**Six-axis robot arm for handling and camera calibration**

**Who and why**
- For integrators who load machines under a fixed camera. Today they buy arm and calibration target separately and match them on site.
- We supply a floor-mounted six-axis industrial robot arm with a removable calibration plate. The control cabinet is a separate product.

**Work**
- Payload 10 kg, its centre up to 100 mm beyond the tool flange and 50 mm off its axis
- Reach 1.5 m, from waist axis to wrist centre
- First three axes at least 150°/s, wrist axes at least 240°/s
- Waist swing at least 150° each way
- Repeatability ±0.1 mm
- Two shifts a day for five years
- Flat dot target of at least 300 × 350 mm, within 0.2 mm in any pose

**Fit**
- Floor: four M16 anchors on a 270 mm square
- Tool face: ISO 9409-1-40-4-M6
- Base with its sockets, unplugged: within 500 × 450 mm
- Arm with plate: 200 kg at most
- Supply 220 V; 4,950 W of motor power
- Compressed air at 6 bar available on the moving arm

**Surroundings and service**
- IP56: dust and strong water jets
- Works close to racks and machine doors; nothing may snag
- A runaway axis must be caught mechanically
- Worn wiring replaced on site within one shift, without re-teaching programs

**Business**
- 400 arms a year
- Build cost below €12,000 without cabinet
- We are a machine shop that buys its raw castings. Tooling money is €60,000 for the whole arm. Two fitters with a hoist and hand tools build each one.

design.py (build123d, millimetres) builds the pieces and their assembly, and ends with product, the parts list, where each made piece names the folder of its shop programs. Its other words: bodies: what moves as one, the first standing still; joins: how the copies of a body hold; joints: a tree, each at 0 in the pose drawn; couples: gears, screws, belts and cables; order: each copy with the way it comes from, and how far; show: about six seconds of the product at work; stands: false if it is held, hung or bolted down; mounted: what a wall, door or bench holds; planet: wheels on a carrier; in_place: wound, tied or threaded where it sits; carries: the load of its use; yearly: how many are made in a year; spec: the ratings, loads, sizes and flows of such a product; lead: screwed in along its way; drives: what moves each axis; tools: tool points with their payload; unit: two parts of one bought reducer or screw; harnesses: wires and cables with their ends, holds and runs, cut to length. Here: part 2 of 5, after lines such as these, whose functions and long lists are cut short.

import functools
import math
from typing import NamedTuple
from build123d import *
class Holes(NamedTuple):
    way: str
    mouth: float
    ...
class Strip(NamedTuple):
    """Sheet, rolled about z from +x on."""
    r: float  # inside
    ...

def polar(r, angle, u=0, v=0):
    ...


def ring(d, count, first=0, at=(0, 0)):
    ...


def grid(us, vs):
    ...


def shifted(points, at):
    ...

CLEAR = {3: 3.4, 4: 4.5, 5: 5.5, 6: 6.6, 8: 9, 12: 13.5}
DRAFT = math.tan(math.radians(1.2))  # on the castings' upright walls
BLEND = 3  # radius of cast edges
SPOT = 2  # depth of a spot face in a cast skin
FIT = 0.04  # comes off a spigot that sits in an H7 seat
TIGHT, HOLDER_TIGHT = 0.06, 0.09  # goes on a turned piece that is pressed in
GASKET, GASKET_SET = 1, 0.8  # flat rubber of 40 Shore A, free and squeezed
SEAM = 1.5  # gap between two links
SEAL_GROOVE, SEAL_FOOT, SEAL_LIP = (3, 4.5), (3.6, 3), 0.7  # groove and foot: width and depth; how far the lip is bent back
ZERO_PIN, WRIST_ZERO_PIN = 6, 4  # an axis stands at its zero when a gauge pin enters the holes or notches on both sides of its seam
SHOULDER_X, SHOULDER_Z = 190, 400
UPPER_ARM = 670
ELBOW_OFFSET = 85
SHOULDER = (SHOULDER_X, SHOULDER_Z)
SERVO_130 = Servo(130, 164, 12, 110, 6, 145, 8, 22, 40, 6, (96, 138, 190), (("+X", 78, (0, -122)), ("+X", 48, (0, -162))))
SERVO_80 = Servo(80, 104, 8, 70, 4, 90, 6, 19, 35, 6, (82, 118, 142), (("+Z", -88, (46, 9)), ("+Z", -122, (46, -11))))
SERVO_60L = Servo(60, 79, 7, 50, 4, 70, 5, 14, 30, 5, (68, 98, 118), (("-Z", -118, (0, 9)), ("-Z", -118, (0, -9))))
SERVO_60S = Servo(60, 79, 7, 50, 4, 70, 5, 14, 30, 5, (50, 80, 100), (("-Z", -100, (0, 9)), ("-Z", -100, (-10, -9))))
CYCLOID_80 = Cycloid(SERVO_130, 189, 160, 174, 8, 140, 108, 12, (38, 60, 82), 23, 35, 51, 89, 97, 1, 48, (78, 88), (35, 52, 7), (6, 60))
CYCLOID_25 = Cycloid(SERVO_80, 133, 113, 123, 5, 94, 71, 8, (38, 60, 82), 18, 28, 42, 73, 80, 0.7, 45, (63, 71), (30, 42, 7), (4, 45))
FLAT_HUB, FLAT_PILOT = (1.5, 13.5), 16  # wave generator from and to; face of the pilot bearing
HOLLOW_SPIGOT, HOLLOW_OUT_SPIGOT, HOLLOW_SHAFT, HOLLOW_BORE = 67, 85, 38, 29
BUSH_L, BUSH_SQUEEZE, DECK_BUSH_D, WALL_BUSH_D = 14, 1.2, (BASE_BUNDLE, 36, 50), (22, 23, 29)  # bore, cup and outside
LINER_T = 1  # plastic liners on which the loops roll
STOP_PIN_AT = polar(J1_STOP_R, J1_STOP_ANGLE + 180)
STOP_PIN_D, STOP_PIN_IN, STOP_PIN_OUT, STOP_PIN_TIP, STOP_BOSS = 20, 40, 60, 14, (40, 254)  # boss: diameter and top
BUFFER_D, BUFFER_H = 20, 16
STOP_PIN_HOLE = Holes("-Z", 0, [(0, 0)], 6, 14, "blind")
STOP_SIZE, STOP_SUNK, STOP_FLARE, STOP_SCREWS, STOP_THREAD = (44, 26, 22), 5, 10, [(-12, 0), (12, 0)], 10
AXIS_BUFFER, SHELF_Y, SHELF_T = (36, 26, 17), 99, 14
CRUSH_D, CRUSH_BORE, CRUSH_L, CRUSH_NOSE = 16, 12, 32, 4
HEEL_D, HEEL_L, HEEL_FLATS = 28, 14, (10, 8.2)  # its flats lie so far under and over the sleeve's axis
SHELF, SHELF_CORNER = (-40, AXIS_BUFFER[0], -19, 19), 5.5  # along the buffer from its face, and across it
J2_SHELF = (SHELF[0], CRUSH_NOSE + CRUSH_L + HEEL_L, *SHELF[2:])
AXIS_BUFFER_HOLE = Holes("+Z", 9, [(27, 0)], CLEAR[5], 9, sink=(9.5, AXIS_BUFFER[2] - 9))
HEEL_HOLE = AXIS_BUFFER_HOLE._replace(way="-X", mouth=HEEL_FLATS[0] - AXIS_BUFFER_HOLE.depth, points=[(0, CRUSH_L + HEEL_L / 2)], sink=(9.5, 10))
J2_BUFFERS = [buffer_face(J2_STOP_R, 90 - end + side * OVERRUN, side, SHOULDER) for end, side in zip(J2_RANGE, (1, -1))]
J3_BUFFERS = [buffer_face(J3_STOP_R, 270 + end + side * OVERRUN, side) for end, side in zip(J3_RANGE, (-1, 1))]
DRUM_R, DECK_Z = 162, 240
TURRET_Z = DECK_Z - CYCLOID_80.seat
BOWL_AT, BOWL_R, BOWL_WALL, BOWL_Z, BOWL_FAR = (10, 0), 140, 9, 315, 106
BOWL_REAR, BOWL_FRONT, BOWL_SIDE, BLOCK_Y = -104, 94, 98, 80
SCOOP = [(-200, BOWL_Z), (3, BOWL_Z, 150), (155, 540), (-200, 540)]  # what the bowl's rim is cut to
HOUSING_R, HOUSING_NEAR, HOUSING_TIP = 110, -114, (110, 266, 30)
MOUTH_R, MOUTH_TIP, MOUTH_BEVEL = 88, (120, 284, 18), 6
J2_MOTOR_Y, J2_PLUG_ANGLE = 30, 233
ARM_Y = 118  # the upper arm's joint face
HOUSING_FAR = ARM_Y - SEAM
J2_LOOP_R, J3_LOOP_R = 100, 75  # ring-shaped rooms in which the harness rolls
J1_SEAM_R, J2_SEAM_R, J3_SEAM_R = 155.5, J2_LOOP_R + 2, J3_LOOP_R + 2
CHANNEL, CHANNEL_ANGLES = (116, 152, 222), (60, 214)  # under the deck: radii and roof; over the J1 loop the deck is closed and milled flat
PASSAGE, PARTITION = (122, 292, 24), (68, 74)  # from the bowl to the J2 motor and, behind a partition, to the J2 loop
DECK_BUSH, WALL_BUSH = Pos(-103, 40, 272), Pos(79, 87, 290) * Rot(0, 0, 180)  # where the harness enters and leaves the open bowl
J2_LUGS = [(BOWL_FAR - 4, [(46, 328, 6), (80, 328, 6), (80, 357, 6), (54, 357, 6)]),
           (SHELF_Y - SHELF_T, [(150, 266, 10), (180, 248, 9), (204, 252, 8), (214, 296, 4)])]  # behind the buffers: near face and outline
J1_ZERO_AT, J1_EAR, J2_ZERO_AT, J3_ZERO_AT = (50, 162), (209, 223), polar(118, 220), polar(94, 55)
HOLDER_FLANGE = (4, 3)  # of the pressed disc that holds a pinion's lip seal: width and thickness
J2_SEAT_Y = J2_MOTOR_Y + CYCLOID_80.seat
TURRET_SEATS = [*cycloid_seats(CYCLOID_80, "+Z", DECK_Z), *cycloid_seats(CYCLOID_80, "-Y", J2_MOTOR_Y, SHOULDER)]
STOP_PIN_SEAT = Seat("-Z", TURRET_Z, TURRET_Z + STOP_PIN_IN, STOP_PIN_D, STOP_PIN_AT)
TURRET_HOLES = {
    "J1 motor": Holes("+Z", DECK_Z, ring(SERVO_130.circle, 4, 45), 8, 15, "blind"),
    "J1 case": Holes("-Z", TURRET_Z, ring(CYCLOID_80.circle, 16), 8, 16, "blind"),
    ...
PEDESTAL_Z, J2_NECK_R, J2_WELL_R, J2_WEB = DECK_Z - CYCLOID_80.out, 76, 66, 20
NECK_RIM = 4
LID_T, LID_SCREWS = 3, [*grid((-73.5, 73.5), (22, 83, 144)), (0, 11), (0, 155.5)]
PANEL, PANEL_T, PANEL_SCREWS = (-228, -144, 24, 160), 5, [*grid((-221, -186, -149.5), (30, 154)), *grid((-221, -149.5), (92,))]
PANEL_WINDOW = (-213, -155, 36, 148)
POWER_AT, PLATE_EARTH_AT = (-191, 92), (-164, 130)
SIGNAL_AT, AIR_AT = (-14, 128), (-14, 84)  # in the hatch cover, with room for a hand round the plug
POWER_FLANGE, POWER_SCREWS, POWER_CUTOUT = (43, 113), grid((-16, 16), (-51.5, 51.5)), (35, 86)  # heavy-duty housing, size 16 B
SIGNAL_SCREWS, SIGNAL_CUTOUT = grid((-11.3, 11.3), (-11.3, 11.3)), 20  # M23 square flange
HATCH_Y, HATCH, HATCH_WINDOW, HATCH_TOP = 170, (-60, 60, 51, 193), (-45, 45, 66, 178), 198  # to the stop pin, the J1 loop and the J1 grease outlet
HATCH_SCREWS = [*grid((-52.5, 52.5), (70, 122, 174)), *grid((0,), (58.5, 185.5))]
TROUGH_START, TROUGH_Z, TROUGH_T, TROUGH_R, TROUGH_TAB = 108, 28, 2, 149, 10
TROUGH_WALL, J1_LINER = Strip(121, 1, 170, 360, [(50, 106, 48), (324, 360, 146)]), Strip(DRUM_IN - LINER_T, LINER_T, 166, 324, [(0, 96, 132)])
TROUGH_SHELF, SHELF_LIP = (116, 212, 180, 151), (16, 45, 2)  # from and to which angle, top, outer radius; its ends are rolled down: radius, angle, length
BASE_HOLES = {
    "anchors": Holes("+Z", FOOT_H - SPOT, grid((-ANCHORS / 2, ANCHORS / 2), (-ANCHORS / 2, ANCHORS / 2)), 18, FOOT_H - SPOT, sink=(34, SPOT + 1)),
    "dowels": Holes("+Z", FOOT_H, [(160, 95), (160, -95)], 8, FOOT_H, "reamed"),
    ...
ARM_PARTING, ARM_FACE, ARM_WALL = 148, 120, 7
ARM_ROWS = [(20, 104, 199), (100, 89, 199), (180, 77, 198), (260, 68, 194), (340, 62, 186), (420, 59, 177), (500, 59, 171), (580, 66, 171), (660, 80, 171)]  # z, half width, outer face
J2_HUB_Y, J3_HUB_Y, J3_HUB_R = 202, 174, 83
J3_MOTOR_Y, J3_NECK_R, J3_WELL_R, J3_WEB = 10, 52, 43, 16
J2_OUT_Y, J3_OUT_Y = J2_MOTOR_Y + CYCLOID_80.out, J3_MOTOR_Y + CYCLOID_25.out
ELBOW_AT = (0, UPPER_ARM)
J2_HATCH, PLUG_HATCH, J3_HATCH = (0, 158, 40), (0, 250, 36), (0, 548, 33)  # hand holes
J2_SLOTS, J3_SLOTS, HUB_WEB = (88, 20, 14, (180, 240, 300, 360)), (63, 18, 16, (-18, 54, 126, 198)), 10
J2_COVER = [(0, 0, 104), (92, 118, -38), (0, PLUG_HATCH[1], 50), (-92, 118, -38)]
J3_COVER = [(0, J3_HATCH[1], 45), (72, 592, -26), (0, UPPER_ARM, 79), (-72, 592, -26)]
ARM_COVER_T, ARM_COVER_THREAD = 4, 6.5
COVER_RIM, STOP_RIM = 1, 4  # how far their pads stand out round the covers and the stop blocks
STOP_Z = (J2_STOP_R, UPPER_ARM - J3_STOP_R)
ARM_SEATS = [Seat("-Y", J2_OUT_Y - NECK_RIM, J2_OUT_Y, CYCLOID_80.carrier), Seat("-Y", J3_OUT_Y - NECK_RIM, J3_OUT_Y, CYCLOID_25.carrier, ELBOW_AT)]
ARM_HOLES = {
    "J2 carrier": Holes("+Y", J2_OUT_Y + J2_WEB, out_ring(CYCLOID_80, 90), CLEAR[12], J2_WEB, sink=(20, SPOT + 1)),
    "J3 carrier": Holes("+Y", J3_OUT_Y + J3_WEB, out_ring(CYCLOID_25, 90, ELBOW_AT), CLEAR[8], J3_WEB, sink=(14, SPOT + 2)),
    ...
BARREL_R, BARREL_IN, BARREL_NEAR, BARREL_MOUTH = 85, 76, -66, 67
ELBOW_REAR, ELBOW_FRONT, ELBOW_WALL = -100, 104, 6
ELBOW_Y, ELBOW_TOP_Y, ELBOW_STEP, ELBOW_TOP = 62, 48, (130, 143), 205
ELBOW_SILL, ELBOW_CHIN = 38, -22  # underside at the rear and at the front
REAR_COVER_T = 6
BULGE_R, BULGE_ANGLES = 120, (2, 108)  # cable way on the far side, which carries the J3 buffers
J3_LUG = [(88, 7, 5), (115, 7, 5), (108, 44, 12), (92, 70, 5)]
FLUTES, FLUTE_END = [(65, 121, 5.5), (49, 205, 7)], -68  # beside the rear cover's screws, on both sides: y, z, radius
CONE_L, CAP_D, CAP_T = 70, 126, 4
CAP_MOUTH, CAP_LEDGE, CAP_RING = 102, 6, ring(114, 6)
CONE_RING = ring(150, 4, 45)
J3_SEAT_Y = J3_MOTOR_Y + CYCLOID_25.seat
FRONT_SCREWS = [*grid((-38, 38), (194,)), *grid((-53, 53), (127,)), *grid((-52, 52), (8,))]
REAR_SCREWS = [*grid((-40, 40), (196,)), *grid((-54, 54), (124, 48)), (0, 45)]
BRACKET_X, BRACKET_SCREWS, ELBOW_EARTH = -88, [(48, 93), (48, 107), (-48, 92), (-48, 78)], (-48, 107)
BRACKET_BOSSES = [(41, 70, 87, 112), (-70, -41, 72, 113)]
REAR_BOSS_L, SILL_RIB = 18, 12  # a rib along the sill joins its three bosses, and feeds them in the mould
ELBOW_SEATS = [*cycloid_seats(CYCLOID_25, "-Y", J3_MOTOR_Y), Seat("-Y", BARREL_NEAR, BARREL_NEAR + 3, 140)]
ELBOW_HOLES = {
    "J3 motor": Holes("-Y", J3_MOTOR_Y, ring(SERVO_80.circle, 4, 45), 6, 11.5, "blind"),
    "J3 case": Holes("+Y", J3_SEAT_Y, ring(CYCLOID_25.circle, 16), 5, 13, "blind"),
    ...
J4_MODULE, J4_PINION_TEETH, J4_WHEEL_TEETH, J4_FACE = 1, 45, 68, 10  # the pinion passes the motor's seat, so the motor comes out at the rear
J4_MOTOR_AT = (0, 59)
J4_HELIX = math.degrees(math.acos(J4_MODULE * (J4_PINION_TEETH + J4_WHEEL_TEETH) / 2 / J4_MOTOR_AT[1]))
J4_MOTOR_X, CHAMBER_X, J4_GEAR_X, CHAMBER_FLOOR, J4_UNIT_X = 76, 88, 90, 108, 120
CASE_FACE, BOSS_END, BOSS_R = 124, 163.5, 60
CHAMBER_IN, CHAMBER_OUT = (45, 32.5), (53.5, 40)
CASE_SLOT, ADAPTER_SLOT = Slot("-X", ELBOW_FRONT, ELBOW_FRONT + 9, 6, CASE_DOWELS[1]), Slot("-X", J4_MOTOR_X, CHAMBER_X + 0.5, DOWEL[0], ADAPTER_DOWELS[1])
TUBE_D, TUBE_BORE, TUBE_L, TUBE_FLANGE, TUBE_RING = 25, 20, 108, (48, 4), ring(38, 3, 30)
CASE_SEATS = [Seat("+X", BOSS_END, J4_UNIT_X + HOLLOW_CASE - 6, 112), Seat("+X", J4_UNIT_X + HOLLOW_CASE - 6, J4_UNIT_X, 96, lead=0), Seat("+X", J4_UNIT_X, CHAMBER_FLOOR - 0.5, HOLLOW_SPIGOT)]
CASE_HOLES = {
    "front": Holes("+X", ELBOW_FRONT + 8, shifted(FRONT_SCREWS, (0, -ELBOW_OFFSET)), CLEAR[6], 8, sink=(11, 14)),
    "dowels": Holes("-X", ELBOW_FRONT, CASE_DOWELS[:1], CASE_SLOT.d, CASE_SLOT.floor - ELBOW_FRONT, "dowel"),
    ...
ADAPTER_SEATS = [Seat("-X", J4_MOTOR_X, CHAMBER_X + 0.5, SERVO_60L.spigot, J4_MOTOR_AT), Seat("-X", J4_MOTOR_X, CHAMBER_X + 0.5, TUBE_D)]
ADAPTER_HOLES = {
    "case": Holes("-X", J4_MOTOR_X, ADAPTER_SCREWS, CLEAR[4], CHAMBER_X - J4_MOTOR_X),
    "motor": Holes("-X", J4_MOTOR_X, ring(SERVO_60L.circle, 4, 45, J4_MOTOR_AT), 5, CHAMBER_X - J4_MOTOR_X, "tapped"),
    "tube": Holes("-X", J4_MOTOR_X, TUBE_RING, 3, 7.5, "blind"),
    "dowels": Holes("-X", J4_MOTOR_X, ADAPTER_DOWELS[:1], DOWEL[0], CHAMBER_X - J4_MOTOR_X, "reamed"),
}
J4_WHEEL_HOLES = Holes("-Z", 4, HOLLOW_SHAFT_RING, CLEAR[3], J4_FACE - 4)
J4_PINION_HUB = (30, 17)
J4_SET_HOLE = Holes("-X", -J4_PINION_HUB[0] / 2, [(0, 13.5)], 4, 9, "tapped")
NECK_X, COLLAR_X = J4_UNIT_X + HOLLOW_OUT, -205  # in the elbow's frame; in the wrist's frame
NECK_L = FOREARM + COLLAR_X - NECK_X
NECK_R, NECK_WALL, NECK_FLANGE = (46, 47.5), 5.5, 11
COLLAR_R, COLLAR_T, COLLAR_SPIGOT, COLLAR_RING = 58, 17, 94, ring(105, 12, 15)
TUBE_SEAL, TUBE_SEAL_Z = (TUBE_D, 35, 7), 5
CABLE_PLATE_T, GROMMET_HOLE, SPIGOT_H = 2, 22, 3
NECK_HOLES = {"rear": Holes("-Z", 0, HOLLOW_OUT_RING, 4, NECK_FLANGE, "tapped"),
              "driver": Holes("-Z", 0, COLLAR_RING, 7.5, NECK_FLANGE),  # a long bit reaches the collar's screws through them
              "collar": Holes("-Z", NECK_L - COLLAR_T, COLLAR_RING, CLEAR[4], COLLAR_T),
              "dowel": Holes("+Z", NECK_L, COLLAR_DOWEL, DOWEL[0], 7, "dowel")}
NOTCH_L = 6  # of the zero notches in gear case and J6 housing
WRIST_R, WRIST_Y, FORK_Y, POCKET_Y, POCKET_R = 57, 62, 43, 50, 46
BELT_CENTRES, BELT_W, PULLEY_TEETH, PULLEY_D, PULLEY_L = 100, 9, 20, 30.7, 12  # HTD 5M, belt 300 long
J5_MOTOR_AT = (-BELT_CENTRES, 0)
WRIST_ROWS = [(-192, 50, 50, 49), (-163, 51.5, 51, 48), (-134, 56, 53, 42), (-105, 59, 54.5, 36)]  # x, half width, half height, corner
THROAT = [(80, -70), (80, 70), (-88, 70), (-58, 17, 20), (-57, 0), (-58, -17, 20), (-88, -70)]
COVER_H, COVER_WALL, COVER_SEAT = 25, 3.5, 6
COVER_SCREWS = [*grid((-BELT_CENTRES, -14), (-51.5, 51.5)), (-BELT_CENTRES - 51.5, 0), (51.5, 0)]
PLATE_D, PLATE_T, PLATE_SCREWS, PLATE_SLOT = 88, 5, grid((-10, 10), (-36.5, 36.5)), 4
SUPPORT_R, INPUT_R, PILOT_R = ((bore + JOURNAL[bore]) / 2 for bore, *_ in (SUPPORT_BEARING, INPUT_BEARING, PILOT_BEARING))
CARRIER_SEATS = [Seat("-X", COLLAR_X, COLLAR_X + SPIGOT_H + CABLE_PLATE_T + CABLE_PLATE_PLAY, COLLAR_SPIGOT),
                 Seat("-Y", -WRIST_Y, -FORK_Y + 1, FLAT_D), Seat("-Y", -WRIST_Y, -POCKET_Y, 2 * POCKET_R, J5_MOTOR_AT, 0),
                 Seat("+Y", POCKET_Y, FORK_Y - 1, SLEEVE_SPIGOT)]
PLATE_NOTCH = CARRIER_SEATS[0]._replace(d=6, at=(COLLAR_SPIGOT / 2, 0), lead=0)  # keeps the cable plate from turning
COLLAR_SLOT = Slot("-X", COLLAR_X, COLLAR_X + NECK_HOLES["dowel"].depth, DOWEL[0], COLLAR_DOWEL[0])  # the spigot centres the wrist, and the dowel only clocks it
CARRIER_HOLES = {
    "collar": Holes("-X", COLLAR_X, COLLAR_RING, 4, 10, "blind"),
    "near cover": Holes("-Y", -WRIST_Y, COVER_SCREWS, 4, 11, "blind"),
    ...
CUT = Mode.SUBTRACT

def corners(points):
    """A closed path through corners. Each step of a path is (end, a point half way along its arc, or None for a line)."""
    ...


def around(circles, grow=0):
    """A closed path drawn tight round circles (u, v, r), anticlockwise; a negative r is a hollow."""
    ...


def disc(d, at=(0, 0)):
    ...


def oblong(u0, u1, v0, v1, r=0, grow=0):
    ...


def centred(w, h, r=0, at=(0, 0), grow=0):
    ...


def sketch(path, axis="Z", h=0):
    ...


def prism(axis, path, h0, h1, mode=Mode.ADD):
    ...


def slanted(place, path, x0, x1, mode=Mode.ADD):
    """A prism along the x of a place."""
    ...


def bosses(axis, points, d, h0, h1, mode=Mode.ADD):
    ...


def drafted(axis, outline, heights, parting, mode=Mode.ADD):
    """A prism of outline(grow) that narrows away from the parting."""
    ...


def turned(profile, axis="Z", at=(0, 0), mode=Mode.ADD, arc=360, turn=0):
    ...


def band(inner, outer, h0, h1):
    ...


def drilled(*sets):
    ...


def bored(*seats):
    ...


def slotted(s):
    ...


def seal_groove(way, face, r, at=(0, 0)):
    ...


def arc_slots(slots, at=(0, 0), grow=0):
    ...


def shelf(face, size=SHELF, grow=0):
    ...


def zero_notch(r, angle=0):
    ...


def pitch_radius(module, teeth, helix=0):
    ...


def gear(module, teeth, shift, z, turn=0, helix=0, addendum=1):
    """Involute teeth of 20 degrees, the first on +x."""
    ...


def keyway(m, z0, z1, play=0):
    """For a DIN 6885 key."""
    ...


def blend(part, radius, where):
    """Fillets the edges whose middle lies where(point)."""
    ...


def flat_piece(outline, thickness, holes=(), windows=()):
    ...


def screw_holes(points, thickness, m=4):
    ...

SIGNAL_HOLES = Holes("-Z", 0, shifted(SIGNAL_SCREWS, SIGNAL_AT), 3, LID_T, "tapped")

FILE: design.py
def make_hatch_cover():
    return flat_piece(oblong(*HATCH, 8), LID_T, [screw_holes(HATCH_SCREWS, LID_T), SIGNAL_HOLES], [disc(SIGNAL_CUTOUT + 1, SIGNAL_AT), disc(10.5, AIR_AT)])


def make_hatch_gasket():
    return flat_piece(oblong(*HATCH, 8), GASKET, [screw_holes(HATCH_SCREWS, GASKET)], [oblong(*HATCH_WINDOW, 10)])


POWER_HOLES = Holes("-Z", 0, shifted(POWER_SCREWS, POWER_AT), 4, PANEL_T, "tapped")


def make_connector_plate():
    return flat_piece(oblong(*PANEL, 4), PANEL_T, [screw_holes(PANEL_SCREWS, PANEL_T), POWER_HOLES], [centred(*POWER_CUTOUT, 2, POWER_AT)])


def make_connector_gasket():
    return flat_piece(oblong(*PANEL, 4), GASKET, [screw_holes(PANEL_SCREWS, GASKET)], [oblong(*PANEL_WINDOW, 5)])


def rolled(strip):
    r, t, height, sweep, notches = strip
    with BuildPart() as shell:
        turned(band(r, r + t, 0, height), arc=sweep)
        for first, last, high in notches:
            turned(band(r - 1, r + t + 1, 0, high), mode=CUT, arc=last - first, turn=first)
    return shell.part


def make_j1_liner():
    return rolled(J1_LINER)


def make_trough_wall():
    return rolled(TROUGH_WALL)


def make_trough_floor():
    tabs = BASE_HOLES["trough"].points
    with BuildPart() as floor:
        turned(band(TROUGH_WALL.r - 1.5, TROUGH_R, 0, TROUGH_T))
        for at in tabs:
            prism("Z", screw_pocket(at, (0, 0), 2 * TROUGH_TAB), 0, TROUGH_T)
        drilled(screw_holes(tabs, TROUGH_T, 5))
    return floor.part


def shelf_ends():
    """Places whose x points away from J1, and the way along their y in which the shelf's ends go on."""
    return [(Rot(0, 0, angle), side) for angle, side in zip(TROUGH_SHELF, (-1, 1))]


def make_trough_shelf():
    (radius, angle, length), inner, outer = SHELF_LIP, TROUGH_WALL.r + TROUGH_WALL.t, TROUGH_SHELF[3]
    with BuildPart() as ledge:
        turned(band(inner, outer, 0, TROUGH_T), arc=TROUGH_SHELF[1] - TROUGH_SHELF[0], turn=TROUGH_SHELF[0])
        for place, side in shelf_ends():
            under, top = ([Vector(polar(r, 90 - side * angle * k / 2, 0, -radius)) for k in range(3)] for r in (radius, radius + TROUGH_T))
            lip = Vector(polar(length, 90 - side * (angle + 90)))
            slanted(place, [(top[0], None), (top[2], top[1]), (top[2] + lip, None), (under[2] + lip, None), (under[2], None), (under[0], under[1])], inner, outer)
    return ledge.part


# ================================================================ turret
def teardrop(grow):
    return around([HOUSING_TIP, (*SHOULDER, HOUSING_R)], grow)


def mouth(grow=0):
    return around([MOUTH_TIP, (*SHOULDER, MOUTH_R)], grow)


def bush_hole(size, grow=0):
    return disc(size[-1] + 2 * (grow - BUSH_SQUEEZE))


def bowl_blank(top):
    """The bowl and the block behind it, before their rim is scooped."""
    with BuildPart() as bowl:
        turned(band(0, DRUM_R - 1, DECK_Z - 10, top))
        prism("Z", oblong(-DRUM_R, 0, -BLOCK_Y, BLOCK_Y), 0, top, Mode.INTERSECT)
        turned(band(0, BOWL_R, DECK_Z - 10, top), at=BOWL_AT, turn=90)
        prism("Z", oblong(-DRUM_R, DRUM_R, BOWL_FAR, DRUM_R), 0, top, CUT)
        prism("Y", oblong(101, DRUM_R, 300, top), -DRUM_R, DRUM_R, CUT)
        blend(bowl, 2 * BLEND, lambda p: abs(abs(p.Y) - BLOCK_Y) < 0.01 and DECK_Z < p.Z < top - 1)
    return bowl.part


@functools.cache
def shoulder_housing():
    with BuildPart() as housing:
        drafted("Y", teardrop, (HOUSING_NEAR, 0, HOUSING_FAR), 0)
        blend(housing, 5, lambda p: abs(p.Y - HOUSING_NEAR) < 0.01)
    return housing.part


@functools.cache
def turret_body():
    with BuildPart() as body:
        add(bowl_blank(520))
        prism("Y", corners(SCOOP), -200, 200, CUT)
        fillet([edge for edge in body.edges(Select.NEW) if edge.center().X < BOWL_FRONT], BLEND)
        add(shoulder_housing())
        for near, lug in J2_LUGS:
            drafted("Y", lambda g: around(lug, g), (near, HOUSING_FAR - SEAM), near)
        x, y = J1_ZERO_AT
        drafted("Y", lambda g: oblong(x - 9, x + 9, *J1_EAR, BLEND, g), (y - 14, y + 9), y - 14)
        turned([(0, TURRET_Z), (DRUM_R, TURRET_Z), (DRUM_R, DECK_Z - 3, 3), (100, DECK_Z + 9), (0, DECK_Z + 9)], turn=90)
    return body.part


@functools.cache
def turret_room(stock=0):
    """Bowl, motor cave and cable ways; stock stays on the faces that are machined."""
    inside, bush_x, way_z = BOWL_R - BOWL_WALL, WALL_BUSH.position.X, (266, 314)
    with BuildPart() as room:
        prism("Z", corners([(BOWL_REAR, -inside - 1), (BOWL_FRONT, -inside - 1, 85), (BOWL_FRONT, BOWL_SIDE, 78), (BOWL_REAR, BOWL_SIDE)]), DECK_Z - 2, 540)
        turned(band(0, inside, DECK_Z - 2, 540), at=BOWL_AT, mode=Mode.INTERSECT)
        blend(room, BLEND, lambda p: p.Z < DECK_Z)
        prism("Z", disc(SERVO_130.diagonal + 2), DECK_Z - 2, DECK_Z + stock, CUT)
        slanted(DECK_BUSH, bush_hole(DECK_BUSH_D, 6), -BUSH_L / 2, BUSH_L / 2, CUT)
        turned([(0, TURRET_Z), (STOP_BOSS[0] / 2, TURRET_Z), (STOP_BOSS[0] / 2, STOP_BOSS[1], BLEND), (0, STOP_BOSS[1])], at=STOP_PIN_AT, mode=CUT)
        with BuildPart():  # the harness comes up from the channel through the hollow block
            prism("Z", oblong(-DRUM_R, BOWL_REAR - 6, 10 - BLOCK_Y, BLOCK_Y - 10, 8), CHANNEL[2] - 8, BOWL_Z - 9)
            prism("Z", disc(2 * CHANNEL[1]), 0, BOWL_Z, Mode.INTERSECT)
        slanted(DECK_BUSH, bush_hole(DECK_BUSH_D), -BUSH_L, BUSH_L / 2 + 1)
        turned([(CHANNEL[0], TURRET_Z - 10), (CHANNEL[1] - 3, TURRET_Z - 10), (CHANNEL[1] - 3, CHANNEL[2], 5), (CHANNEL[0], CHANNEL[2], 5)], arc=CHANNEL_ANGLES[1] - CHANNEL_ANGLES[0], turn=CHANNEL_ANGLES[0])
        with BuildPart() as cave:
            prism("Y", mouth(), HOUSING_NEAR - 10, J2_MOTOR_Y + 2)
            blend(cave, BLEND, lambda p: p.Y > J2_MOTOR_Y)
            loft([sketch(mouth(MOUTH_BEVEL - deep), "Y", HOUSING_NEAR + deep) for deep in (0, MOUTH_BEVEL + 1)], ruled=True)
            prism("Y", disc(SERVO_130.diagonal + 2, SHOULDER), J2_MOTOR_Y - stock, J2_MOTOR_Y + 2, CUT)
        # ways from the bowl to the motor cave, and through the wall bush to the J2 loop
        prism("Y", around([PASSAGE]), J2_MOTOR_Y - 20, PARTITION[0])
        prism("X", oblong(36, PARTITION[0], *way_z, 8), 15, PASSAGE[0])
        prism("X", oblong(48, BOWL_FAR - 5, *way_z, 8), 15, bush_x - BUSH_L / 2)
        slanted(WALL_BUSH, bush_hole(WALL_BUSH_D), -BUSH_L, BUSH_L)
        prism("X", oblong(PARTITION[1], BOWL_FAR - 2, *way_z, 8), bush_x + BUSH_L / 2, PASSAGE[0])
        prism("Y", around([PASSAGE]), PARTITION[1], HOUSING_FAR - 7)
        prism("Y", corners([(PASSAGE[0], 282), (SHOULDER_X, SHOULDER_Z - J2_LOOP_R + 1), (SHOULDER_X, 330), (108, 330), (108, 300)]), 82, HOUSING_FAR - 7)
        turned(band(0, J2_LOOP_R - stock, J2_SEAT_Y + stock, ARM_Y + 10), "Y", SHOULDER)
    return room.part


def make_turret():
    with BuildPart() as turret:
        add(turret_body())
        add(turret_room(), mode=CUT)
        bored(*TURRET_SEATS, STOP_PIN_SEAT)
        for face in J2_BUFFERS:
            prism("Y", shelf(face, J2_SHELF), SHELF_Y, ARM_Y, CUT)
        seal_groove("-Z", TURRET_Z, J1_SEAM_R)
        seal_groove("+Y", HOUSING_FAR, J2_SEAM_R, SHOULDER)
        drilled(*TURRET_HOLES.values())
    return turret.part


STOP_PIN_L = STOP_PIN_IN + STOP_PIN_OUT
STOP_PIN_PROFILE = [(0, 0), ((STOP_PIN_D - FIT) / 2, 0, -1), ((STOP_PIN_D - FIT) / 2, STOP_PIN_L - BUFFER_H, -0.5), (STOP_PIN_TIP / 2, STOP_PIN_L - BUFFER_H, 0.5), (STOP_PIN_TIP / 2, STOP_PIN_L, -1), (0, STOP_PIN_L)]


def make_stop_pin():
    return turned_piece(STOP_PIN_PROFILE, STOP_PIN_HOLE)


def holder_profile(c):
    r, low, high, seal = (c.motor.spigot + HOLDER_TIGHT) / 2, c.motor.spigot_h + 0.5, c.rear - 1, c.seal[1] / 2
    rim, step = c.motor.spigot / 2 + HOLDER_FLANGE[0], high - HOLDER_FLANGE[1]
    return [(seal - 3, low), (r, low, -0.5), (r, step), (rim, step), (rim, high, -0.5), (seal, high, -0.5), (seal, high - c.seal[2]), (seal - 3, high - c.seal[2])]


def make_main_seal_holder():
    return turned_piece(holder_profile(CYCLOID_80))


def make_j3_seal_holder():
    return turned_piece(holder_profile(CYCLOID_25))


SEAL_SHOULDER = SEAL_FOOT[1] - SEAL_GROOVE[1] - 0.4


def seal_profile(r):
    """As moulded; heights are from the grooved face, and the lip leans outward."""
    (width, depth), (foot, high), tip = SEAL_GROOVE, SEAL_FOOT, SEAM + SEAL_LIP
    inner, outer, root = r + (width - foot) / 2, r + (width + foot) / 2, high - depth
    return [(inner, -depth, -0.5), (outer, -depth, -0.5), (outer, SEAL_SHOULDER), (inner + 1.5, root), (r + 3.4, tip - 0.5), (r + 2.7, tip), (inner, root)]


def make_j1_seal():
    return turned_piece(seal_profile(J1_SEAM_R))


def make_j2_seal():
    return turned_piece(seal_profile(J2_SEAM_R))


def make_j3_seal():
    return turned_piece(seal_profile(J3_SEAM_R))


# A liner is bonded in each half of a loop's room, so that each leg lies still on its own. The two meet flush in the seam, 1 mm apart, with their edges broken.
# The inner one keeps a flat guard on the reducer's screw heads
J2_LINER, J2_ARM_LINER = (Strip(J2_LOOP_R - LINER_T, LINER_T, height, 359.5, [gate]) for height, gate in ((26.5, (0, 56, 19)), (63.5, (0, 36, 22))))
J3_LINER, J3_ARM_LINER = (Strip(J3_LOOP_R - LINER_T, LINER_T, height, 359.5, [gate]) for height, gate in ((58.5, (0, 54, 26)), (35.5, (0, 36, 18))))


def make_j2_liner():
    return rolled(J2_LINER)


def make_j3_liner():
    return rolled(J3_LINER)


def make_j2_arm_liner():
    return rolled(J2_ARM_LINER)


def make_j3_arm_liner():
    return rolled(J3_ARM_LINER)


def head_guard(c, loop):
    return flat_piece(disc(2 * loop - 0.4), LINER_T, windows=[disc(c.spigot + 1)])


def make_j2_head_guard():
    return head_guard(CYCLOID_80, J2_LOOP_R)


def make_j3_head_guard():
    return head_guard(CYCLOID_25, J3_LOOP_R)


# ================================================================ upper arm
def beam(wall=0):
    sections = []
    for z, half, outer in ARM_ROWS:
        w, near, far = half - wall, ARM_FACE + wall, outer - wall
        side = [(w - 1.5, near, 11 - wall), (w, ARM_PARTING, 0), (w - 2, far, 17 - wall)]
        sections.append(sketch(corners([*side, *((-x, y, r) for x, y, r in reversed(side))]), "Z", z))
    return sections


HUBS = [((0, 0), HOUSING_R - 1.5, J2_HUB_Y, J2_LOOP_R, J2_NECK_R, J2_WELL_R, J2_OUT_Y, J2_WEB),
        (ELBOW_AT, J3_HUB_R, J3_HUB_Y, J3_LOOP_R, J3_NECK_R, J3_WELL_R, J3_OUT_Y, J3_WEB)]


def stop_outline(z=0, grow=0):
    """Its flanks point at the nearer hub."""
    half, deep = STOP_SIZE[0] / 2, math.copysign(STOP_SIZE[1] / 2 + grow, UPPER_ARM / 2 - z)
    side = [(half + grow / math.cos(math.radians(STOP_FLARE)) + way * abs(deep) * math.tan(math.radians(STOP_FLARE)), z + way * deep, 5 + grow) for way in (-1, 1)]
    return corners([*side, *((-x, *rest) for x, *rest in reversed(side))])


@functools.cache
def arm_body(stock=0):
    with BuildPart() as body:
        loft(beam())
        for (at, r, outer, *_), cover, z, ear in zip(HUBS, (J2_COVER, J3_COVER), STOP_Z, ARM_HOLES["zeros"].points):
            turned([(0, ARM_Y - stock), (r - DRAFT * (ARM_PARTING - ARM_Y + stock), ARM_Y - stock), (r, ARM_PARTING), (r - 1.2, outer - 1.5, 12), (0, outer - 1.5)], "Y", at, turn=90 if at[1] else 270)
            loft([sketch(around(cover, COVER_RIM + 2 * DRAFT * (outer - y)), "Y", y) for y in (outer - 14, outer + stock)], ruled=True)
            loft([sketch(stop_outline(z, STOP_RIM + 0.1 * (y - ARM_Y)), "Y", y) for y in (ARM_FACE + 2, ARM_Y - stock)], ruled=True)
            drafted("Y", lambda g: around([(*at, 24), (*ear, 8)], g), (ARM_FACE, ARM_PARTING), ARM_PARTING)
    return body.part


def arm_wells(mode=CUT):
    """They lead to the carrier screws"""
    for at, _, outer, _, _, well, out, web in HUBS:
        turned([(0, out + web + SPOT), (well, out + web + SPOT, 3), (well + 1, outer + 10), (0, outer + 10)], "Y", at, mode)


@functools.cache
def arm_room():
    """The hollow beam, and in each hub a ring for the harness, open to the beam on its rear side"""
    with BuildPart() as room:
        loft(beam(ARM_WALL))
        prism("Y", around([(0, 0, HOUSING_R - 2)]), 100, 220, CUT)
        prism("Y", around([(*ELBOW_AT, J3_HUB_R)]), 100, 220, CUT)
        prism("Y", corners([(-78, 52), (-28, 70), (-22, 125), (-62, 125)]), 160, J2_HUB_Y - 12)
        prism("Y", corners([(-48, 570), (-14, 570), (-20, 625), (-56, 635)]), 136, J3_HUB_Y - 12)
        for (at, _, outer, loop, neck, *_), hatch, slots in zip(HUBS, (J2_HATCH, J3_HATCH), (J2_SLOTS, J3_SLOTS)):
            turned([(neck, ARM_Y - 10), (loop, ARM_Y - 10), (loop, outer - HUB_WEB, 11), (neck, outer - HUB_WEB, 11)], "Y", at)
            for opening in (around([hatch]), *arc_slots(slots, at)):
                prism("Y", opening, outer - 25, outer + 10)
        prism("Y", around([PLUG_HATCH]), J2_HUB_Y - 25, J2_HUB_Y + 10)
        prism("Y", around([(*at, 7) for at in ARM_HOLES["tie plate"].points]), ARM_FACE, ARM_HOLES["tie plate"].mouth, CUT)
        for z in STOP_Z:
            prism("Y", stop_outline(z, 8), ARM_FACE, ARM_Y + STOP_SUNK + STOP_THREAD, CUT)
        for name in ("J2 clip", "J3 clip", "earth"):
            bosses("Y", ARM_HOLES[name].points, 18, ARM_FACE, ARM_HOLES[name].mouth + SPOT * bool(ARM_HOLES[name].sink), CUT)
    return room.part


def j3_neck(stock=0):
    return band(0, J3_NECK_R, J3_OUT_Y - NECK_RIM - stock, ARM_Y + 1)


def make_upper_arm():
    with BuildPart() as arm:
        add(arm_body())
        add(arm_room(), mode=CUT)
        turned(j3_neck(), "Y", ELBOW_AT)
        arm_wells()
        prism("Y", disc(2 * J2_NECK_R + 10), ARM_Y, J2_OUT_Y - NECK_RIM, CUT)
        bored(*ARM_SEATS)
        for z in STOP_Z:
            prism("Y", stop_outline(z), ARM_Y, ARM_Y + STOP_SUNK, CUT)
        drilled(*ARM_HOLES.values())
    return arm.part


def make_shoulder_cover():
    return flat_piece(around(J2_COVER), ARM_COVER_T, [screw_holes(ARM_HOLES["J2 cover"].points, ARM_COVER_T)])


def make_shoulder_gasket():
    return flat_piece(around(J2_COVER), GASKET, [screw_holes(ARM_HOLES["J2 cover"].points, GASKET)], [*arc_slots(J2_SLOTS), disc(2 * J2_WELL_R), around([J2_HATCH, PLUG_HATCH])])


def make_arm_cover():
    return flat_piece(around(J3_COVER), ARM_COVER_T, [screw_holes(ARM_HOLES["J3 cover"].points, ARM_COVER_T)])


def make_arm_gasket():
    return flat_piece(around(J3_COVER), GASKET, [screw_holes(ARM_HOLES["J3 cover"].points, GASKET)], [*arc_slots(J3_SLOTS, ELBOW_AT), disc(2 * J3_WELL_R, ELBOW_AT), around([J3_HATCH])])


STOP_HOLES = Holes("+Z", 10, STOP_SCREWS, CLEAR[6], 10, sink=(11, STOP_SIZE[2] - 10))


def make_stop_block():
    return flat_piece(stop_outline(grow=-FIT), STOP_SIZE[2], [STOP_HOLES])


def buffer_outline():
    length, width, _ = AXIS_BUFFER
    return oblong(0, length, -width / 2, width / 2, 2)


def make_axis_buffer():
    return flat_piece(buffer_outline(), AXIS_BUFFER[2], [AXIS_BUFFER_HOLE])


CRUSH_PROFILE = [(CRUSH_BORE / 2, 0, -0.3), (CRUSH_D / 2, 0, -0.3), (CRUSH_D / 2, CRUSH_L, 1), (HEEL_D / 2, CRUSH_L, -0.5), (HEEL_D / 2, CRUSH_L + HEEL_L, -1), (0, CRUSH_L + HEEL_L), (0, CRUSH_L), (CRUSH_BORE / 2, CRUSH_L)]


def make_crush_sleeve():
    under, over = HEEL_FLATS
    with BuildPart() as sleeve:
        turned(CRUSH_PROFILE, turn=90)
        for flat in ((under, HEEL_D), (-HEEL_D, -over)):
            prism("Z", oblong(*flat, -HEEL_D, HEEL_D), CRUSH_L - 2, CRUSH_L + HEEL_L, CUT)
        drilled(HEEL_HOLE)
    return sleeve.part


# ================================================================ elbow
def elbow_section(bottom, wall=0):
    """Across the forearm: wide below, narrow above a sloping step; roof and floor have draft."""
    low, high = ELBOW_STEP
    side = [(ELBOW_Y - wall, bottom + wall + DRAFT * ELBOW_Y, 4), (ELBOW_Y - wall, low - 0.4 * wall, 4), (ELBOW_TOP_Y - wall, high - 0.4 * wall, 4), (ELBOW_TOP_Y - wall, ELBOW_TOP - wall - DRAFT * ELBOW_TOP_Y, 4)]
    return corners([(0, bottom + wall), *side, (0, ELBOW_TOP - wall), *((-y, z, r) for y, z, r in reversed(side))])


def elbow_box(x0, x1, wall=0):
    with BuildPart() as box:
        prism("X", elbow_section(-100, wall), x0, x1)
        under = lambda lift: corners([(-160, ELBOW_SILL + lift), (-30, ELBOW_SILL + lift), (46, -64 + lift), (ELBOW_FRONT - 8, ELBOW_CHIN + lift, 12), (160, ELBOW_CHIN + lift), (160, 300), (-160, 300)])
        drafted("Y", lambda g: under(1.2 * wall - g), (-70, 0, 70), 0, Mode.INTERSECT)
    return box.part


def bulge(grow):
    first, last = BULGE_ANGLES
    return around([(*polar(70, first + 10), 12), (*polar(ELBOW_FRONT - 15, first + 8), 12), (*polar(BULGE_R - 44, 56), 56), (4, BULGE_R - 3, 12), (*polar(BULGE_R - 12, last - 6.5), 12), (*polar(70, last - 10), 12)], grow)


def flutes():
    return [(side * y, z, r) for y, z, r in FLUTES for side in (-1, 1)]

@functools.cache
def elbow_body(stock=0):
    near, far = BARREL_NEAR - stock, HOUSING_FAR + stock
    with BuildPart() as body:
        add(elbow_box(ELBOW_REAR - stock, ELBOW_FRONT + stock))
        turned([(0, near), (BARREL_R + DRAFT * near, near), (BARREL_R, 0), (BARREL_R - DRAFT * far, far), (0, far)], "Y", turn=60)
        fillet(body.edges(Select.NEW), BLEND)
        loft([sketch(bulge(DRAFT * (HOUSING_FAR - y)), "Y", y) for y in (40, HOUSING_FAR - SEAM)], ruled=True)
        prism("X", oblong(-200, 200, -200, 300), ELBOW_FRONT + stock, 200, CUT)
        drafted("Y", lambda g: around(J3_LUG, g), (SHELF_Y - SHELF_T, HOUSING_FAR - SEAM), SHELF_Y - SHELF_T)
        for *at, r in flutes():
            turned([(0, ELBOW_REAR - 10), (r, ELBOW_REAR - 10), (r, FLUTE_END - 6, 12), (0, FLUTE_END + 6)], "X", at, CUT, turn=90 - math.copysign(90, at[0]))
    return body.part


@functools.cache
def elbow_room(stock=0):
    """All that is cored out of the elbow"""
    with BuildPart() as room:
        add(elbow_box(ELBOW_REAR - 10, ELBOW_FRONT + 10, ELBOW_WALL))
        prism("Y", bulge(-5), 30, HOUSING_FAR - 8)
        for face in J3_BUFFERS:
            prism("Y", shelf(face, (-10, SHELF[1] + 14, -27, 27)), SHELF_Y - SHELF_T, ARM_Y, CUT)
        bosses("Y", [J3_ZERO_AT], 16, SHELF_Y, ARM_Y, CUT)
        prism("Y", disc(2 * BARREL_IN), BARREL_NEAR + 14, J3_MOTOR_Y + 2)
        prism("Y", disc(2 * BARREL_IN + 10), J3_MOTOR_Y + 2, ARM_Y, CUT)
        prism("Y", disc(2 * BARREL_IN + 12), BARREL_NEAR, BARREL_NEAR + 14, CUT)
        prism("Y", disc(2 * BARREL_MOUTH), BARREL_NEAR - 10, 0)
        prism("Y", disc(SERVO_80.diagonal + 4), J3_MOTOR_Y - stock, J3_MOTOR_Y + 2, CUT)
        turned(band(0, J3_LOOP_R - stock, J3_SEAT_Y + stock, ARM_Y + 10), "Y")
        prism("Y", corners([(40, 14), (80, 14), (84, 70), (40, 85)]), 50, 84)  # where the harness leaves the loop
        bosses("X", FRONT_SCREWS + ELBOW_HOLES["dowels"].points, 17, ELBOW_FRONT - 22, ELBOW_FRONT + 20, CUT)
        bosses("X", REAR_SCREWS, 13, ELBOW_REAR - 20, ELBOW_REAR + REAR_BOSS_L, CUT)
        prism("X", oblong(-ELBOW_Y, ELBOW_Y, ELBOW_SILL, ELBOW_SILL + SILL_RIB), ELBOW_REAR - 20, ELBOW_REAR + REAR_BOSS_L, CUT)
        bosses("X", [at for *at, _ in flutes()[:2]], 23, ELBOW_REAR + 12, FLUTE_END + 6, CUT)
        for boss in BRACKET_BOSSES:
            prism("X", oblong(*boss, 5), BRACKET_X - stock, BRACKET_X + 16, CUT)
    return room.part


def make_elbow_housing():
    with BuildPart() as elbow:
        add(elbow_body())
        add(elbow_room(), mode=CUT)
        bored(*ELBOW_SEATS)
        for face in J3_BUFFERS:
            prism("Y", shelf(face), SHELF_Y, ARM_Y, CUT)
        seal_groove("+Y", HOUSING_FAR, J3_SEAM_R)
        drilled(*ELBOW_HOLES.values())
    return elbow.part


REAR_COVER_HOLES = Holes("+Z", REAR_COVER_T, REAR_SCREWS, CLEAR[4], REAR_COVER_T, cone=9)


def make_rear_cover():
    return flat_piece(elbow_section(ELBOW_SILL), REAR_COVER_T, [REAR_COVER_HOLES], [around([flute]) for flute in flutes()])


def make_rear_gasket():
    return flat_piece(elbow_section(ELBOW_SILL, 0.5), GASKET, [screw_holes(REAR_SCREWS, GASKET)], [elbow_section(ELBOW_SILL, 14), *(around([flute], 0.5) for flute in flutes())])


CONE_R = BARREL_R + DRAFT * BARREL_NEAR
CONE_PROFILE = [(66, -2.5), (69.85, -2.5), (69.85, 0), (CONE_R, 0), (CONE_R - 1, 16, 40), (CAP_D / 2 + 4, CONE_L, 2),
                (CAP_MOUTH / 2, CONE_L), (CAP_MOUTH / 2, CONE_L - CAP_LEDGE), (62.5, CONE_L - CAP_LEDGE, 2), (75, 22), (66, 8)]
CONE_HOLES = Holes("+Z", 8, CONE_RING, CLEAR[4], 8, sink=(9, 2))
CONE_CAP_HOLES = Holes("+Z", CONE_L, CAP_RING, 3, CAP_LEDGE, "tapped")
CAP_HOLES = Holes("+Z", CAP_T, CAP_RING, CLEAR[3], CAP_T, cone=6.7)


def screw_pocket(at, middle, width, grow=0):
    """Open to the outside."""
    outward = Vector(at) + 20 * (Vector(at) - Vector(middle)).normalized()
    return around([(*at, width / 2), (outward.X, outward.Y, width / 2)], grow)


def cone_pockets():
    for at in CONE_RING:
        drafted("Z", lambda g: screw_pocket(at, (0, 0), 12.5, g), (CONE_HOLES.mouth + 1, CONE_L), CONE_L, CUT)


def cone_ribs():
    """Metal behind the screw pockets"""
    with BuildPart() as ribs:
        bosses("Z", CONE_RING, 21, 4, CONE_L - 5)
        turned([(60, 4), (80, 4), (79, 20), (66, CONE_L - 5), (60, CONE_L - 5)], mode=Mode.INTERSECT)
    return ribs.part


def make_motor_cover():
    with BuildPart() as cover:
        turned(CONE_PROFILE)
        add(cone_ribs())
        cone_pockets()
        drilled(CONE_HOLES, CONE_CAP_HOLES)
    return cover.part


def make_motor_gasket():
    return flat_piece(disc(2 * CONE_R - 0.5), GASKET, [screw_holes(CONE_RING, GASKET)], [disc(ELBOW_SEATS[-1].d)])


def turned_piece(profile, *holes):
    with BuildPart() as piece:
        turned(profile)
        if holes:
            drilled(*holes)
    return piece.part


def make_elbow_cap():
    return flat_piece(disc(CAP_D), CAP_T, [CAP_HOLES])


def make_cap_gasket():
    return flat_piece(disc(CAP_D - 0.5), GASKET, [screw_holes(CAP_RING, GASKET, 3)], [disc(CAP_MOUTH)])


BRACKET_T, BRACKET_BEND, BRACKET_W = 2, 2, 28
CABLE_BRACKET, TWIST_BRACKET = (26, 62), (48.5, 46)  # foot and leg: one ends the J3 loop, the other the length that J4 twists
TIE_NOTCH, TIE_END = (5, 7), 8  # a notch in each edge keeps the cable tie: width and depth; from the leg's end


def bracket_holes(foot):
    return screw_holes(grid((foot - 6,), (-7, 7)), BRACKET_T)


def tie_notches(at):
    return [centred(TIE_NOTCH[0], 2 * TIE_NOTCH[1], 1, (at, side * BRACKET_W / 2)) for side in (-1, 1)]


def angle_bracket(foot, leg):
    t, r = BRACKET_T, BRACKET_BEND
    with BuildPart() as bracket:
        prism("Y", corners([(foot, 0), (foot, t), (t, t, r), (t, leg), (0, leg), (0, 0, r + t)]), -BRACKET_W / 2, BRACKET_W / 2)
        extrude([Rot(0, -90, 0) * sketch(notch) for notch in tie_notches(leg - TIE_END)], t, dir=(1, 0, 0), mode=CUT)
        drilled(bracket_holes(foot))
    return bracket.part


def make_cable_bracket():
    return angle_bracket(*CABLE_BRACKET)


def make_twist_bracket():
    return angle_bracket(*TWIST_BRACKET)


TIE_PLATE_L = 64  # it holds the harness above the plugs in the upper arm


def make_tie_plate():
    return flat_piece(oblong(0, TIE_PLATE_L, -BRACKET_W / 2, BRACKET_W / 2, 3), BRACKET_T, [bracket_holes(TIE_PLATE_L)], tie_notches(TIE_END))


# ================================================================ J4 drive and forearm
def chamber(radii, grow=0):
    """Round the wheel and the pinion, with a waist between them."""
    wheel, pinion, waist, apart = radii[0], radii[1], 12, J4_MOTOR_AT[1]
    a, b = wheel + waist + 0.2, pinion + waist + 0.2
    z = (a * a - b * b + apart * apart) / (2 * apart)
    y = math.sqrt(a * a - z * z)
    return around([(0, 0, wheel), (y, z, -waist), (*J4_MOTOR_AT, pinion), (-y, z, -waist)], grow)


def case_outline(grow=0):
    drop = Vector(0, ELBOW_OFFSET)
    return [(end - drop, middle and middle - drop) for end, middle in elbow_section(ELBOW_CHIN, -grow)]


@functools.cache
def gear_case_body(stock=0):
    top, chin, back = ELBOW_TOP - ELBOW_OFFSET, ELBOW_CHIN - ELBOW_OFFSET, ELBOW_FRONT - stock
    with BuildPart() as body:
        loft([sketch(case_outline(1.5 * DRAFT * (ELBOW_FRONT - x)), "X", x) for x in (back, CASE_FACE)], ruled=True)
        prism("Y", corners([(ELBOW_FRONT + 9, top + 1), (CASE_FACE, 62), (140, 62), (140, top + 1)]), -80, 80, CUT)
        prism("Y", corners([(ELBOW_FRONT + 4, chin - 1), (140, chin - 1), (140, chin + 24)]), -80, 80, CUT)
        turned([(0, ELBOW_FRONT + 4), (BOSS_R + 1.2, ELBOW_FRONT + 4), (BOSS_R - DRAFT * stock, BOSS_END + stock), (0, BOSS_END + stock)], "X", turn=270)
        loft([sketch(chamber(CHAMBER_OUT, DRAFT * (x - CHAMBER_X)), "X", x) for x in (CHAMBER_X - stock, ELBOW_FRONT + 1)], ruled=True)
    return body.part


def make_gear_case():
    with BuildPart() as case:
        add(gear_case_body())
        prism("X", chamber(CHAMBER_IN), CHAMBER_X, CHAMBER_FLOOR, CUT)
        bored(*CASE_SEATS)
        prism("X", zero_notch(BOSS_R), BOSS_END - NOTCH_L, BOSS_END, CUT)
        drilled(*CASE_HOLES.values())
        slotted(CASE_SLOT)
    return case.part


def make_j4_adapter():
    with BuildPart() as adapter:
        prism("X", chamber(CHAMBER_OUT), J4_MOTOR_X, CHAMBER_X)
        bored(*ADAPTER_SEATS)
        drilled(*ADAPTER_HOLES.values())
        slotted(ADAPTER_SLOT)
    return adapter.part


def tip_r(module, teeth, shift=0, helix=0):
    return pitch_radius(module, teeth, helix) + module * (1 + shift)


def toothed(module, teeth, shift, z0, z1):
    """Cuts the gaps between the teeth out of a turned blank."""
    extrude(sketch(disc(2 * tip_r(module, teeth, shift) + 2), "Z", z0) - gear(module, teeth, shift, z0), z1 - z0, dir=(0, 0, 1), mode=CUT)


def helical(module, teeth, helix, face):
    """The same for helical teeth, from z = 0; a positive helix is right-handed."""
    gaps = sketch(disc(2 * tip_r(module, teeth, 1, helix))) - gear(module, teeth, 0, 0, helix=helix, addendum=1.3)
    twist = math.degrees(face * math.tan(math.radians(helix)) / pitch_radius(module, teeth, helix))
    add(Solid.extrude_linear_with_rotation(gaps.face(), (0, 0, 0), (0, 0, face), twist), mode=CUT)


J4_PINION_R, J4_WHEEL_R = (round(tip_r(J4_MODULE, teeth, 0, J4_HELIX), 1) for teeth in (J4_PINION_TEETH, J4_WHEEL_TEETH))
J4_PINION_PROFILE = [(SERVO_60L.shaft / 2, 0, -0.3), (J4_PINION_R, 0), (J4_PINION_R, J4_FACE),
                     (J4_PINION_HUB[0] / 2, J4_FACE, 0.5), (J4_PINION_HUB[0] / 2, J4_PINION_HUB[1], -0.3), (SERVO_60L.shaft / 2, J4_PINION_HUB[1], -0.3)]
J4_WHEEL_PROFILE = [(21, 0), (J4_WHEEL_R, 0), (J4_WHEEL_R, J4_FACE), (24, J4_FACE, 0.5), (24, J4_FACE + 6, -0.3),
                    (HOLLOW_SHAFT / 2, J4_FACE + 6, -0.5), (HOLLOW_SHAFT / 2, J4_FACE), (13.5, J4_FACE), (13.5, J4_WHEEL_HOLES.mouth), (21, J4_WHEEL_HOLES.mouth)]


def make_j4_pinion():
    with BuildPart() as pinion:
        turned(J4_PINION_PROFILE)
        helical(J4_MODULE, J4_PINION_TEETH, J4_HELIX, J4_FACE)
        keyway(SERVO_60L, 0, J4_PINION_HUB[1])
        drilled(J4_SET_HOLE)
    return pinion.part


def make_j4_wheel():
    with BuildPart() as wheel:
        turned(J4_WHEEL_PROFILE)
        helical(J4_MODULE, J4_WHEEL_TEETH, -J4_HELIX, J4_FACE)
        drilled(J4_WHEEL_HOLES)
    return wheel.part


TUBE_PROFILE = [(TUBE_BORE / 2, -TUBE_FLANGE[1], 3), (TUBE_FLANGE[0] / 2, -TUBE_FLANGE[1], -0.5), (TUBE_FLANGE[0] / 2, 0), (TUBE_D / 2 - FIT / 2, 0), (TUBE_D / 2 - FIT / 2, TUBE_L, -1), (TUBE_BORE / 2, TUBE_L, 1)]
TUBE_HOLES = Holes("-Z", -TUBE_FLANGE[1], TUBE_RING, CLEAR[3], TUBE_FLANGE[1])


def make_cable_tube():
    return turned_piece(TUBE_PROFILE, TUBE_HOLES)


NECK_WEB = TUBE_SEAL_Z + TUBE_SEAL[2] + 3
NECK_PROFILE = [(HOLLOW_OUT_SPIGOT / 2, 0, -0.5), (BOSS_R, 0, -0.5), (BOSS_R, NECK_FLANGE, 3), (NECK_R[0], NECK_FLANGE, 1), (NECK_R[1], NECK_L - COLLAR_T, 1), (COLLAR_R, NECK_L - COLLAR_T, 1.5),
                (COLLAR_R, NECK_L, -0.5), (COLLAR_SPIGOT / 2 - FIT / 2, NECK_L), (COLLAR_SPIGOT / 2 - FIT / 2, NECK_L + SPIGOT_H, -0.5), (NECK_R[1] - NECK_WALL, NECK_L + SPIGOT_H),
                (NECK_R[0] - NECK_WALL, NECK_WEB, 4), (15, NECK_WEB), (15, NECK_WEB - 3), (TUBE_SEAL[1] / 2, NECK_WEB - 3), (TUBE_SEAL[1] / 2, TUBE_SEAL_Z, -0.5), (HOLLOW_OUT_SPIGOT / 2, TUBE_SEAL_Z)]


def make_forearm():
    with BuildPart() as forearm:
        turned(NECK_PROFILE, turn=90)
        prism("Z", centred(WRIST_ZERO_PIN, WRIST_ZERO_PIN, at=(BOSS_R, 0)), 0, NECK_FLANGE, CUT)
        drilled(*NECK_HOLES.values())
    return forearm.part


def make_cable_plate():
    with BuildPart() as plate:
        for seat in (CARRIER_SEATS[0], PLATE_NOTCH):
            prism("Z", disc(seat.d - 0.4, seat.at), 0, CABLE_PLATE_T)
        prism("Z", disc(GROMMET_HOLE), 0, CABLE_PLATE_T, CUT)
    return plate.part


# ================================================================ wrist
def stadium(r):
    return around([(*J5_MOTOR_AT, r), (0, 0, r)])


def wrist_neck(wall=0):
    sections = []
    for x, w, h, r in WRIST_ROWS:
        side = [(w - wall - 1.3, wall - h, r - wall - 1), (w - wall, 0, 0), (w - wall - 1.3, h - wall, r - wall - 1)]
        sections.append(sketch(corners([*side, *((-y, -z, c) for y, z, c in side)]), "X", x))
    return sections


def fork_gap():
    with BuildPart() as gap:
        prism("Y", corners(THROAT), -50, 50)
        flare = FORK_Y + DRAFT * 70
        prism("X", corners([(flare, -70), (FORK_Y, 0), (flare, 70), (-flare, 70), (-FORK_Y, 0), (-flare, -70)]), -100, 100, Mode.INTERSECT)
    return gap.part


@functools.cache
def carrier_body(stock=0):
    with BuildPart() as body:
        prism("Y", stadium(WRIST_R), -WRIST_Y - stock, WRIST_Y + stock)
        loft(wrist_neck())
        turned([(0, COLLAR_X - stock), (COLLAR_R, COLLAR_X - stock), (COLLAR_R, COLLAR_X + 17, 3), (44, COLLAR_X + 25), (0, COLLAR_X + 25)], "X", turn=270)
        add(fork_gap(), mode=CUT)
    return body.part


@functools.cache
def carrier_room():
    """The J5 motor's room and its two windows"""
    with BuildPart() as room:
        loft(wrist_neck(6))
        prism("Y", oblong(-160, 0, -70, 70), FORK_Y, 70, CUT)
        prism("Y", oblong(-160, 0, -70, 70), -FORK_Y, -70, CUT)
        prism("X", disc(84), COLLAR_X - 10, WRIST_ROWS[0][0] + 4)
        prism("Y", disc(2 * WRIST_R - 13, J5_MOTOR_AT), -FORK_Y, FORK_Y)
        prism("Y", disc(2 * POCKET_R - 3, J5_MOTOR_AT), 0, WRIST_Y + 10)
        prism("Y", corners([(x - 6.5, *rest) for x, *rest in THROAT]), -80, 80, CUT)
        bosses("Y", CARRIER_HOLES["earth"].points, 13, POCKET_Y - 17, WRIST_Y + 10, CUT)
        prism("Y", centred(65, 63, 8, J5_MOTOR_AT), 0, -WRIST_Y - 10)
    return room.part


def make_wrist_carrier():
    with BuildPart() as carrier:
        add(carrier_body())
        add(carrier_room(), mode=CUT)
        prism("Y", stadium(POCKET_R), POCKET_Y, WRIST_Y, CUT)
        bored(*CARRIER_SEATS, PLATE_NOTCH)
        drilled(*CARRIER_HOLES.values())
        slotted(COLLAR_SLOT)
    return carrier.part


def dome(wall=0, foot=0):
    """The wrist cover's crown: a profile run round a stadium."""
    r, top = WRIST_R - wall, COVER_H - wall
    profile = [(0, foot), (r - 0.05 * foot, foot), (r - 0.9, top - 6.5, 9 - wall), (22, top, 150), (0, top)]
    with BuildPart() as crown:
        turned(profile, arc=180, turn=-90)
        turned(profile, at=J5_MOTOR_AT, arc=180, turn=90)
        prism("X", corners([*profile[1:-1], *((-u, *rest) for u, *rest in reversed(profile[1:-1]))]), -BELT_CENTRES, 0)
    return crown.part


COVER_HOLES = Holes("+Z", COVER_SEAT, COVER_SCREWS, CLEAR[4], COVER_SEAT)


def cover_pockets(grow=0):
    return [screw_pocket(at, (min(max(at[0], -BELT_CENTRES), 0), 0), 8, grow) for at in COVER_SCREWS]


def cover_hollow(foot=-1):
    with BuildPart() as hollow:
        add(dome(COVER_WALL, foot))
        for at in COVER_SCREWS:
            turned([(0, -6), (5.8, -6), (6.2, 0), (7.2, COVER_SEAT), (7.6, COVER_H), (0, COVER_H)], at=at, mode=CUT, turn=45)
    return hollow.part


def make_wrist_cover():
    with BuildPart() as cover:
        add(dome())
        add(cover_hollow(), mode=CUT)
        for pocket in cover_pockets():
            prism("Z", pocket, COVER_SEAT, COVER_H, CUT)
        drilled(COVER_HOLES)
    return cover.part


def make_wrist_gasket():
    return flat_piece(stadium(WRIST_R - 0.2), GASKET, [screw_holes(COVER_SCREWS, GASKET)], [stadium(POCKET_R)])


PLATE_HOLES = Holes("+Z", PLATE_T, ring(SERVO_60S.circle, 4, 45), 5, PLATE_T, "tapped")


def make_j5_motor_plate():
    slots = [around([(u - PLATE_SLOT / 2, v, 2.25), (u + PLATE_SLOT / 2, v, 2.25)]) for u, v in PLATE_SCREWS]  # to tension the belt
    return flat_piece(disc(PLATE_D), PLATE_T, [PLATE_HOLES], [disc(SERVO_60S.spigot + 0.3), *slots])


PULLEY_FLANGE, PULLEY_GROOVE = 1.5, (13.2, 3.2)  # groove: root radius and width
PULLEY_PROFILE = [(SERVO_60S.shaft / 2, 0, -0.3), (18, 0, -0.3), (18, PULLEY_FLANGE), (PULLEY_D / 2, PULLEY_FLANGE), (PULLEY_D / 2, PULLEY_L), (SERVO_60S.shaft / 2, PULLEY_L, -0.3)]
PULLEY_SET_HOLE = Holes("-X", -PULLEY_D / 2, [(0, 6.5)], 4, 9.5, "tapped")


def make_pulley():
    root, width = PULLEY_GROOVE
    with BuildPart() as pulley:
        turned(PULLEY_PROFILE)
        grooves = [around([(*polar(r, 360 * k / PULLEY_TEETH), width / 2) for r in (root + width / 2, 20)]) for k in range(PULLEY_TEETH)]
        extrude([sketch(g, "Z", PULLEY_FLANGE) for g in grooves], PULLEY_L, dir=(0, 0, 1), mode=CUT)
        keyway(SERVO_60S, 0, PULLEY_L)
        drilled(PULLEY_SET_HOLE)
    return pulley.part


J5_SHAFT_END, J5_COLLAR = -19.5, 0
# The wave generator's thrust goes through the pilot bearing into the flexspline's shoulder one way, and through the input bearing and a shim into the cover's the other
SHIM, END_PLAY = (21.2, 23.8, 0.95), 0.05  # bore, outside and thickness; it is picked for the end play
J5_SHAFT_PROFILE = [(0, J5_SHAFT_END), (7 - FIT / 2, J5_SHAFT_END, -0.5), (7 - FIT / 2, J5_SHAFT_END + PULLEY_L), (INPUT_R, J5_SHAFT_END + PULLEY_L, -0.2), (INPUT_R, J5_COLLAR), (8.75, J5_COLLAR), (8.75, FLAT_HUB[0]),
                    (4 - FIT / 2, FLAT_HUB[0]), (4 - FIT / 2, FLAT_PILOT, -0.3), (PILOT_R, FLAT_PILOT), (PILOT_R, FLAT_PILOT + 5, -0.3), (0, FLAT_PILOT + 5)]
KEY_L = 10
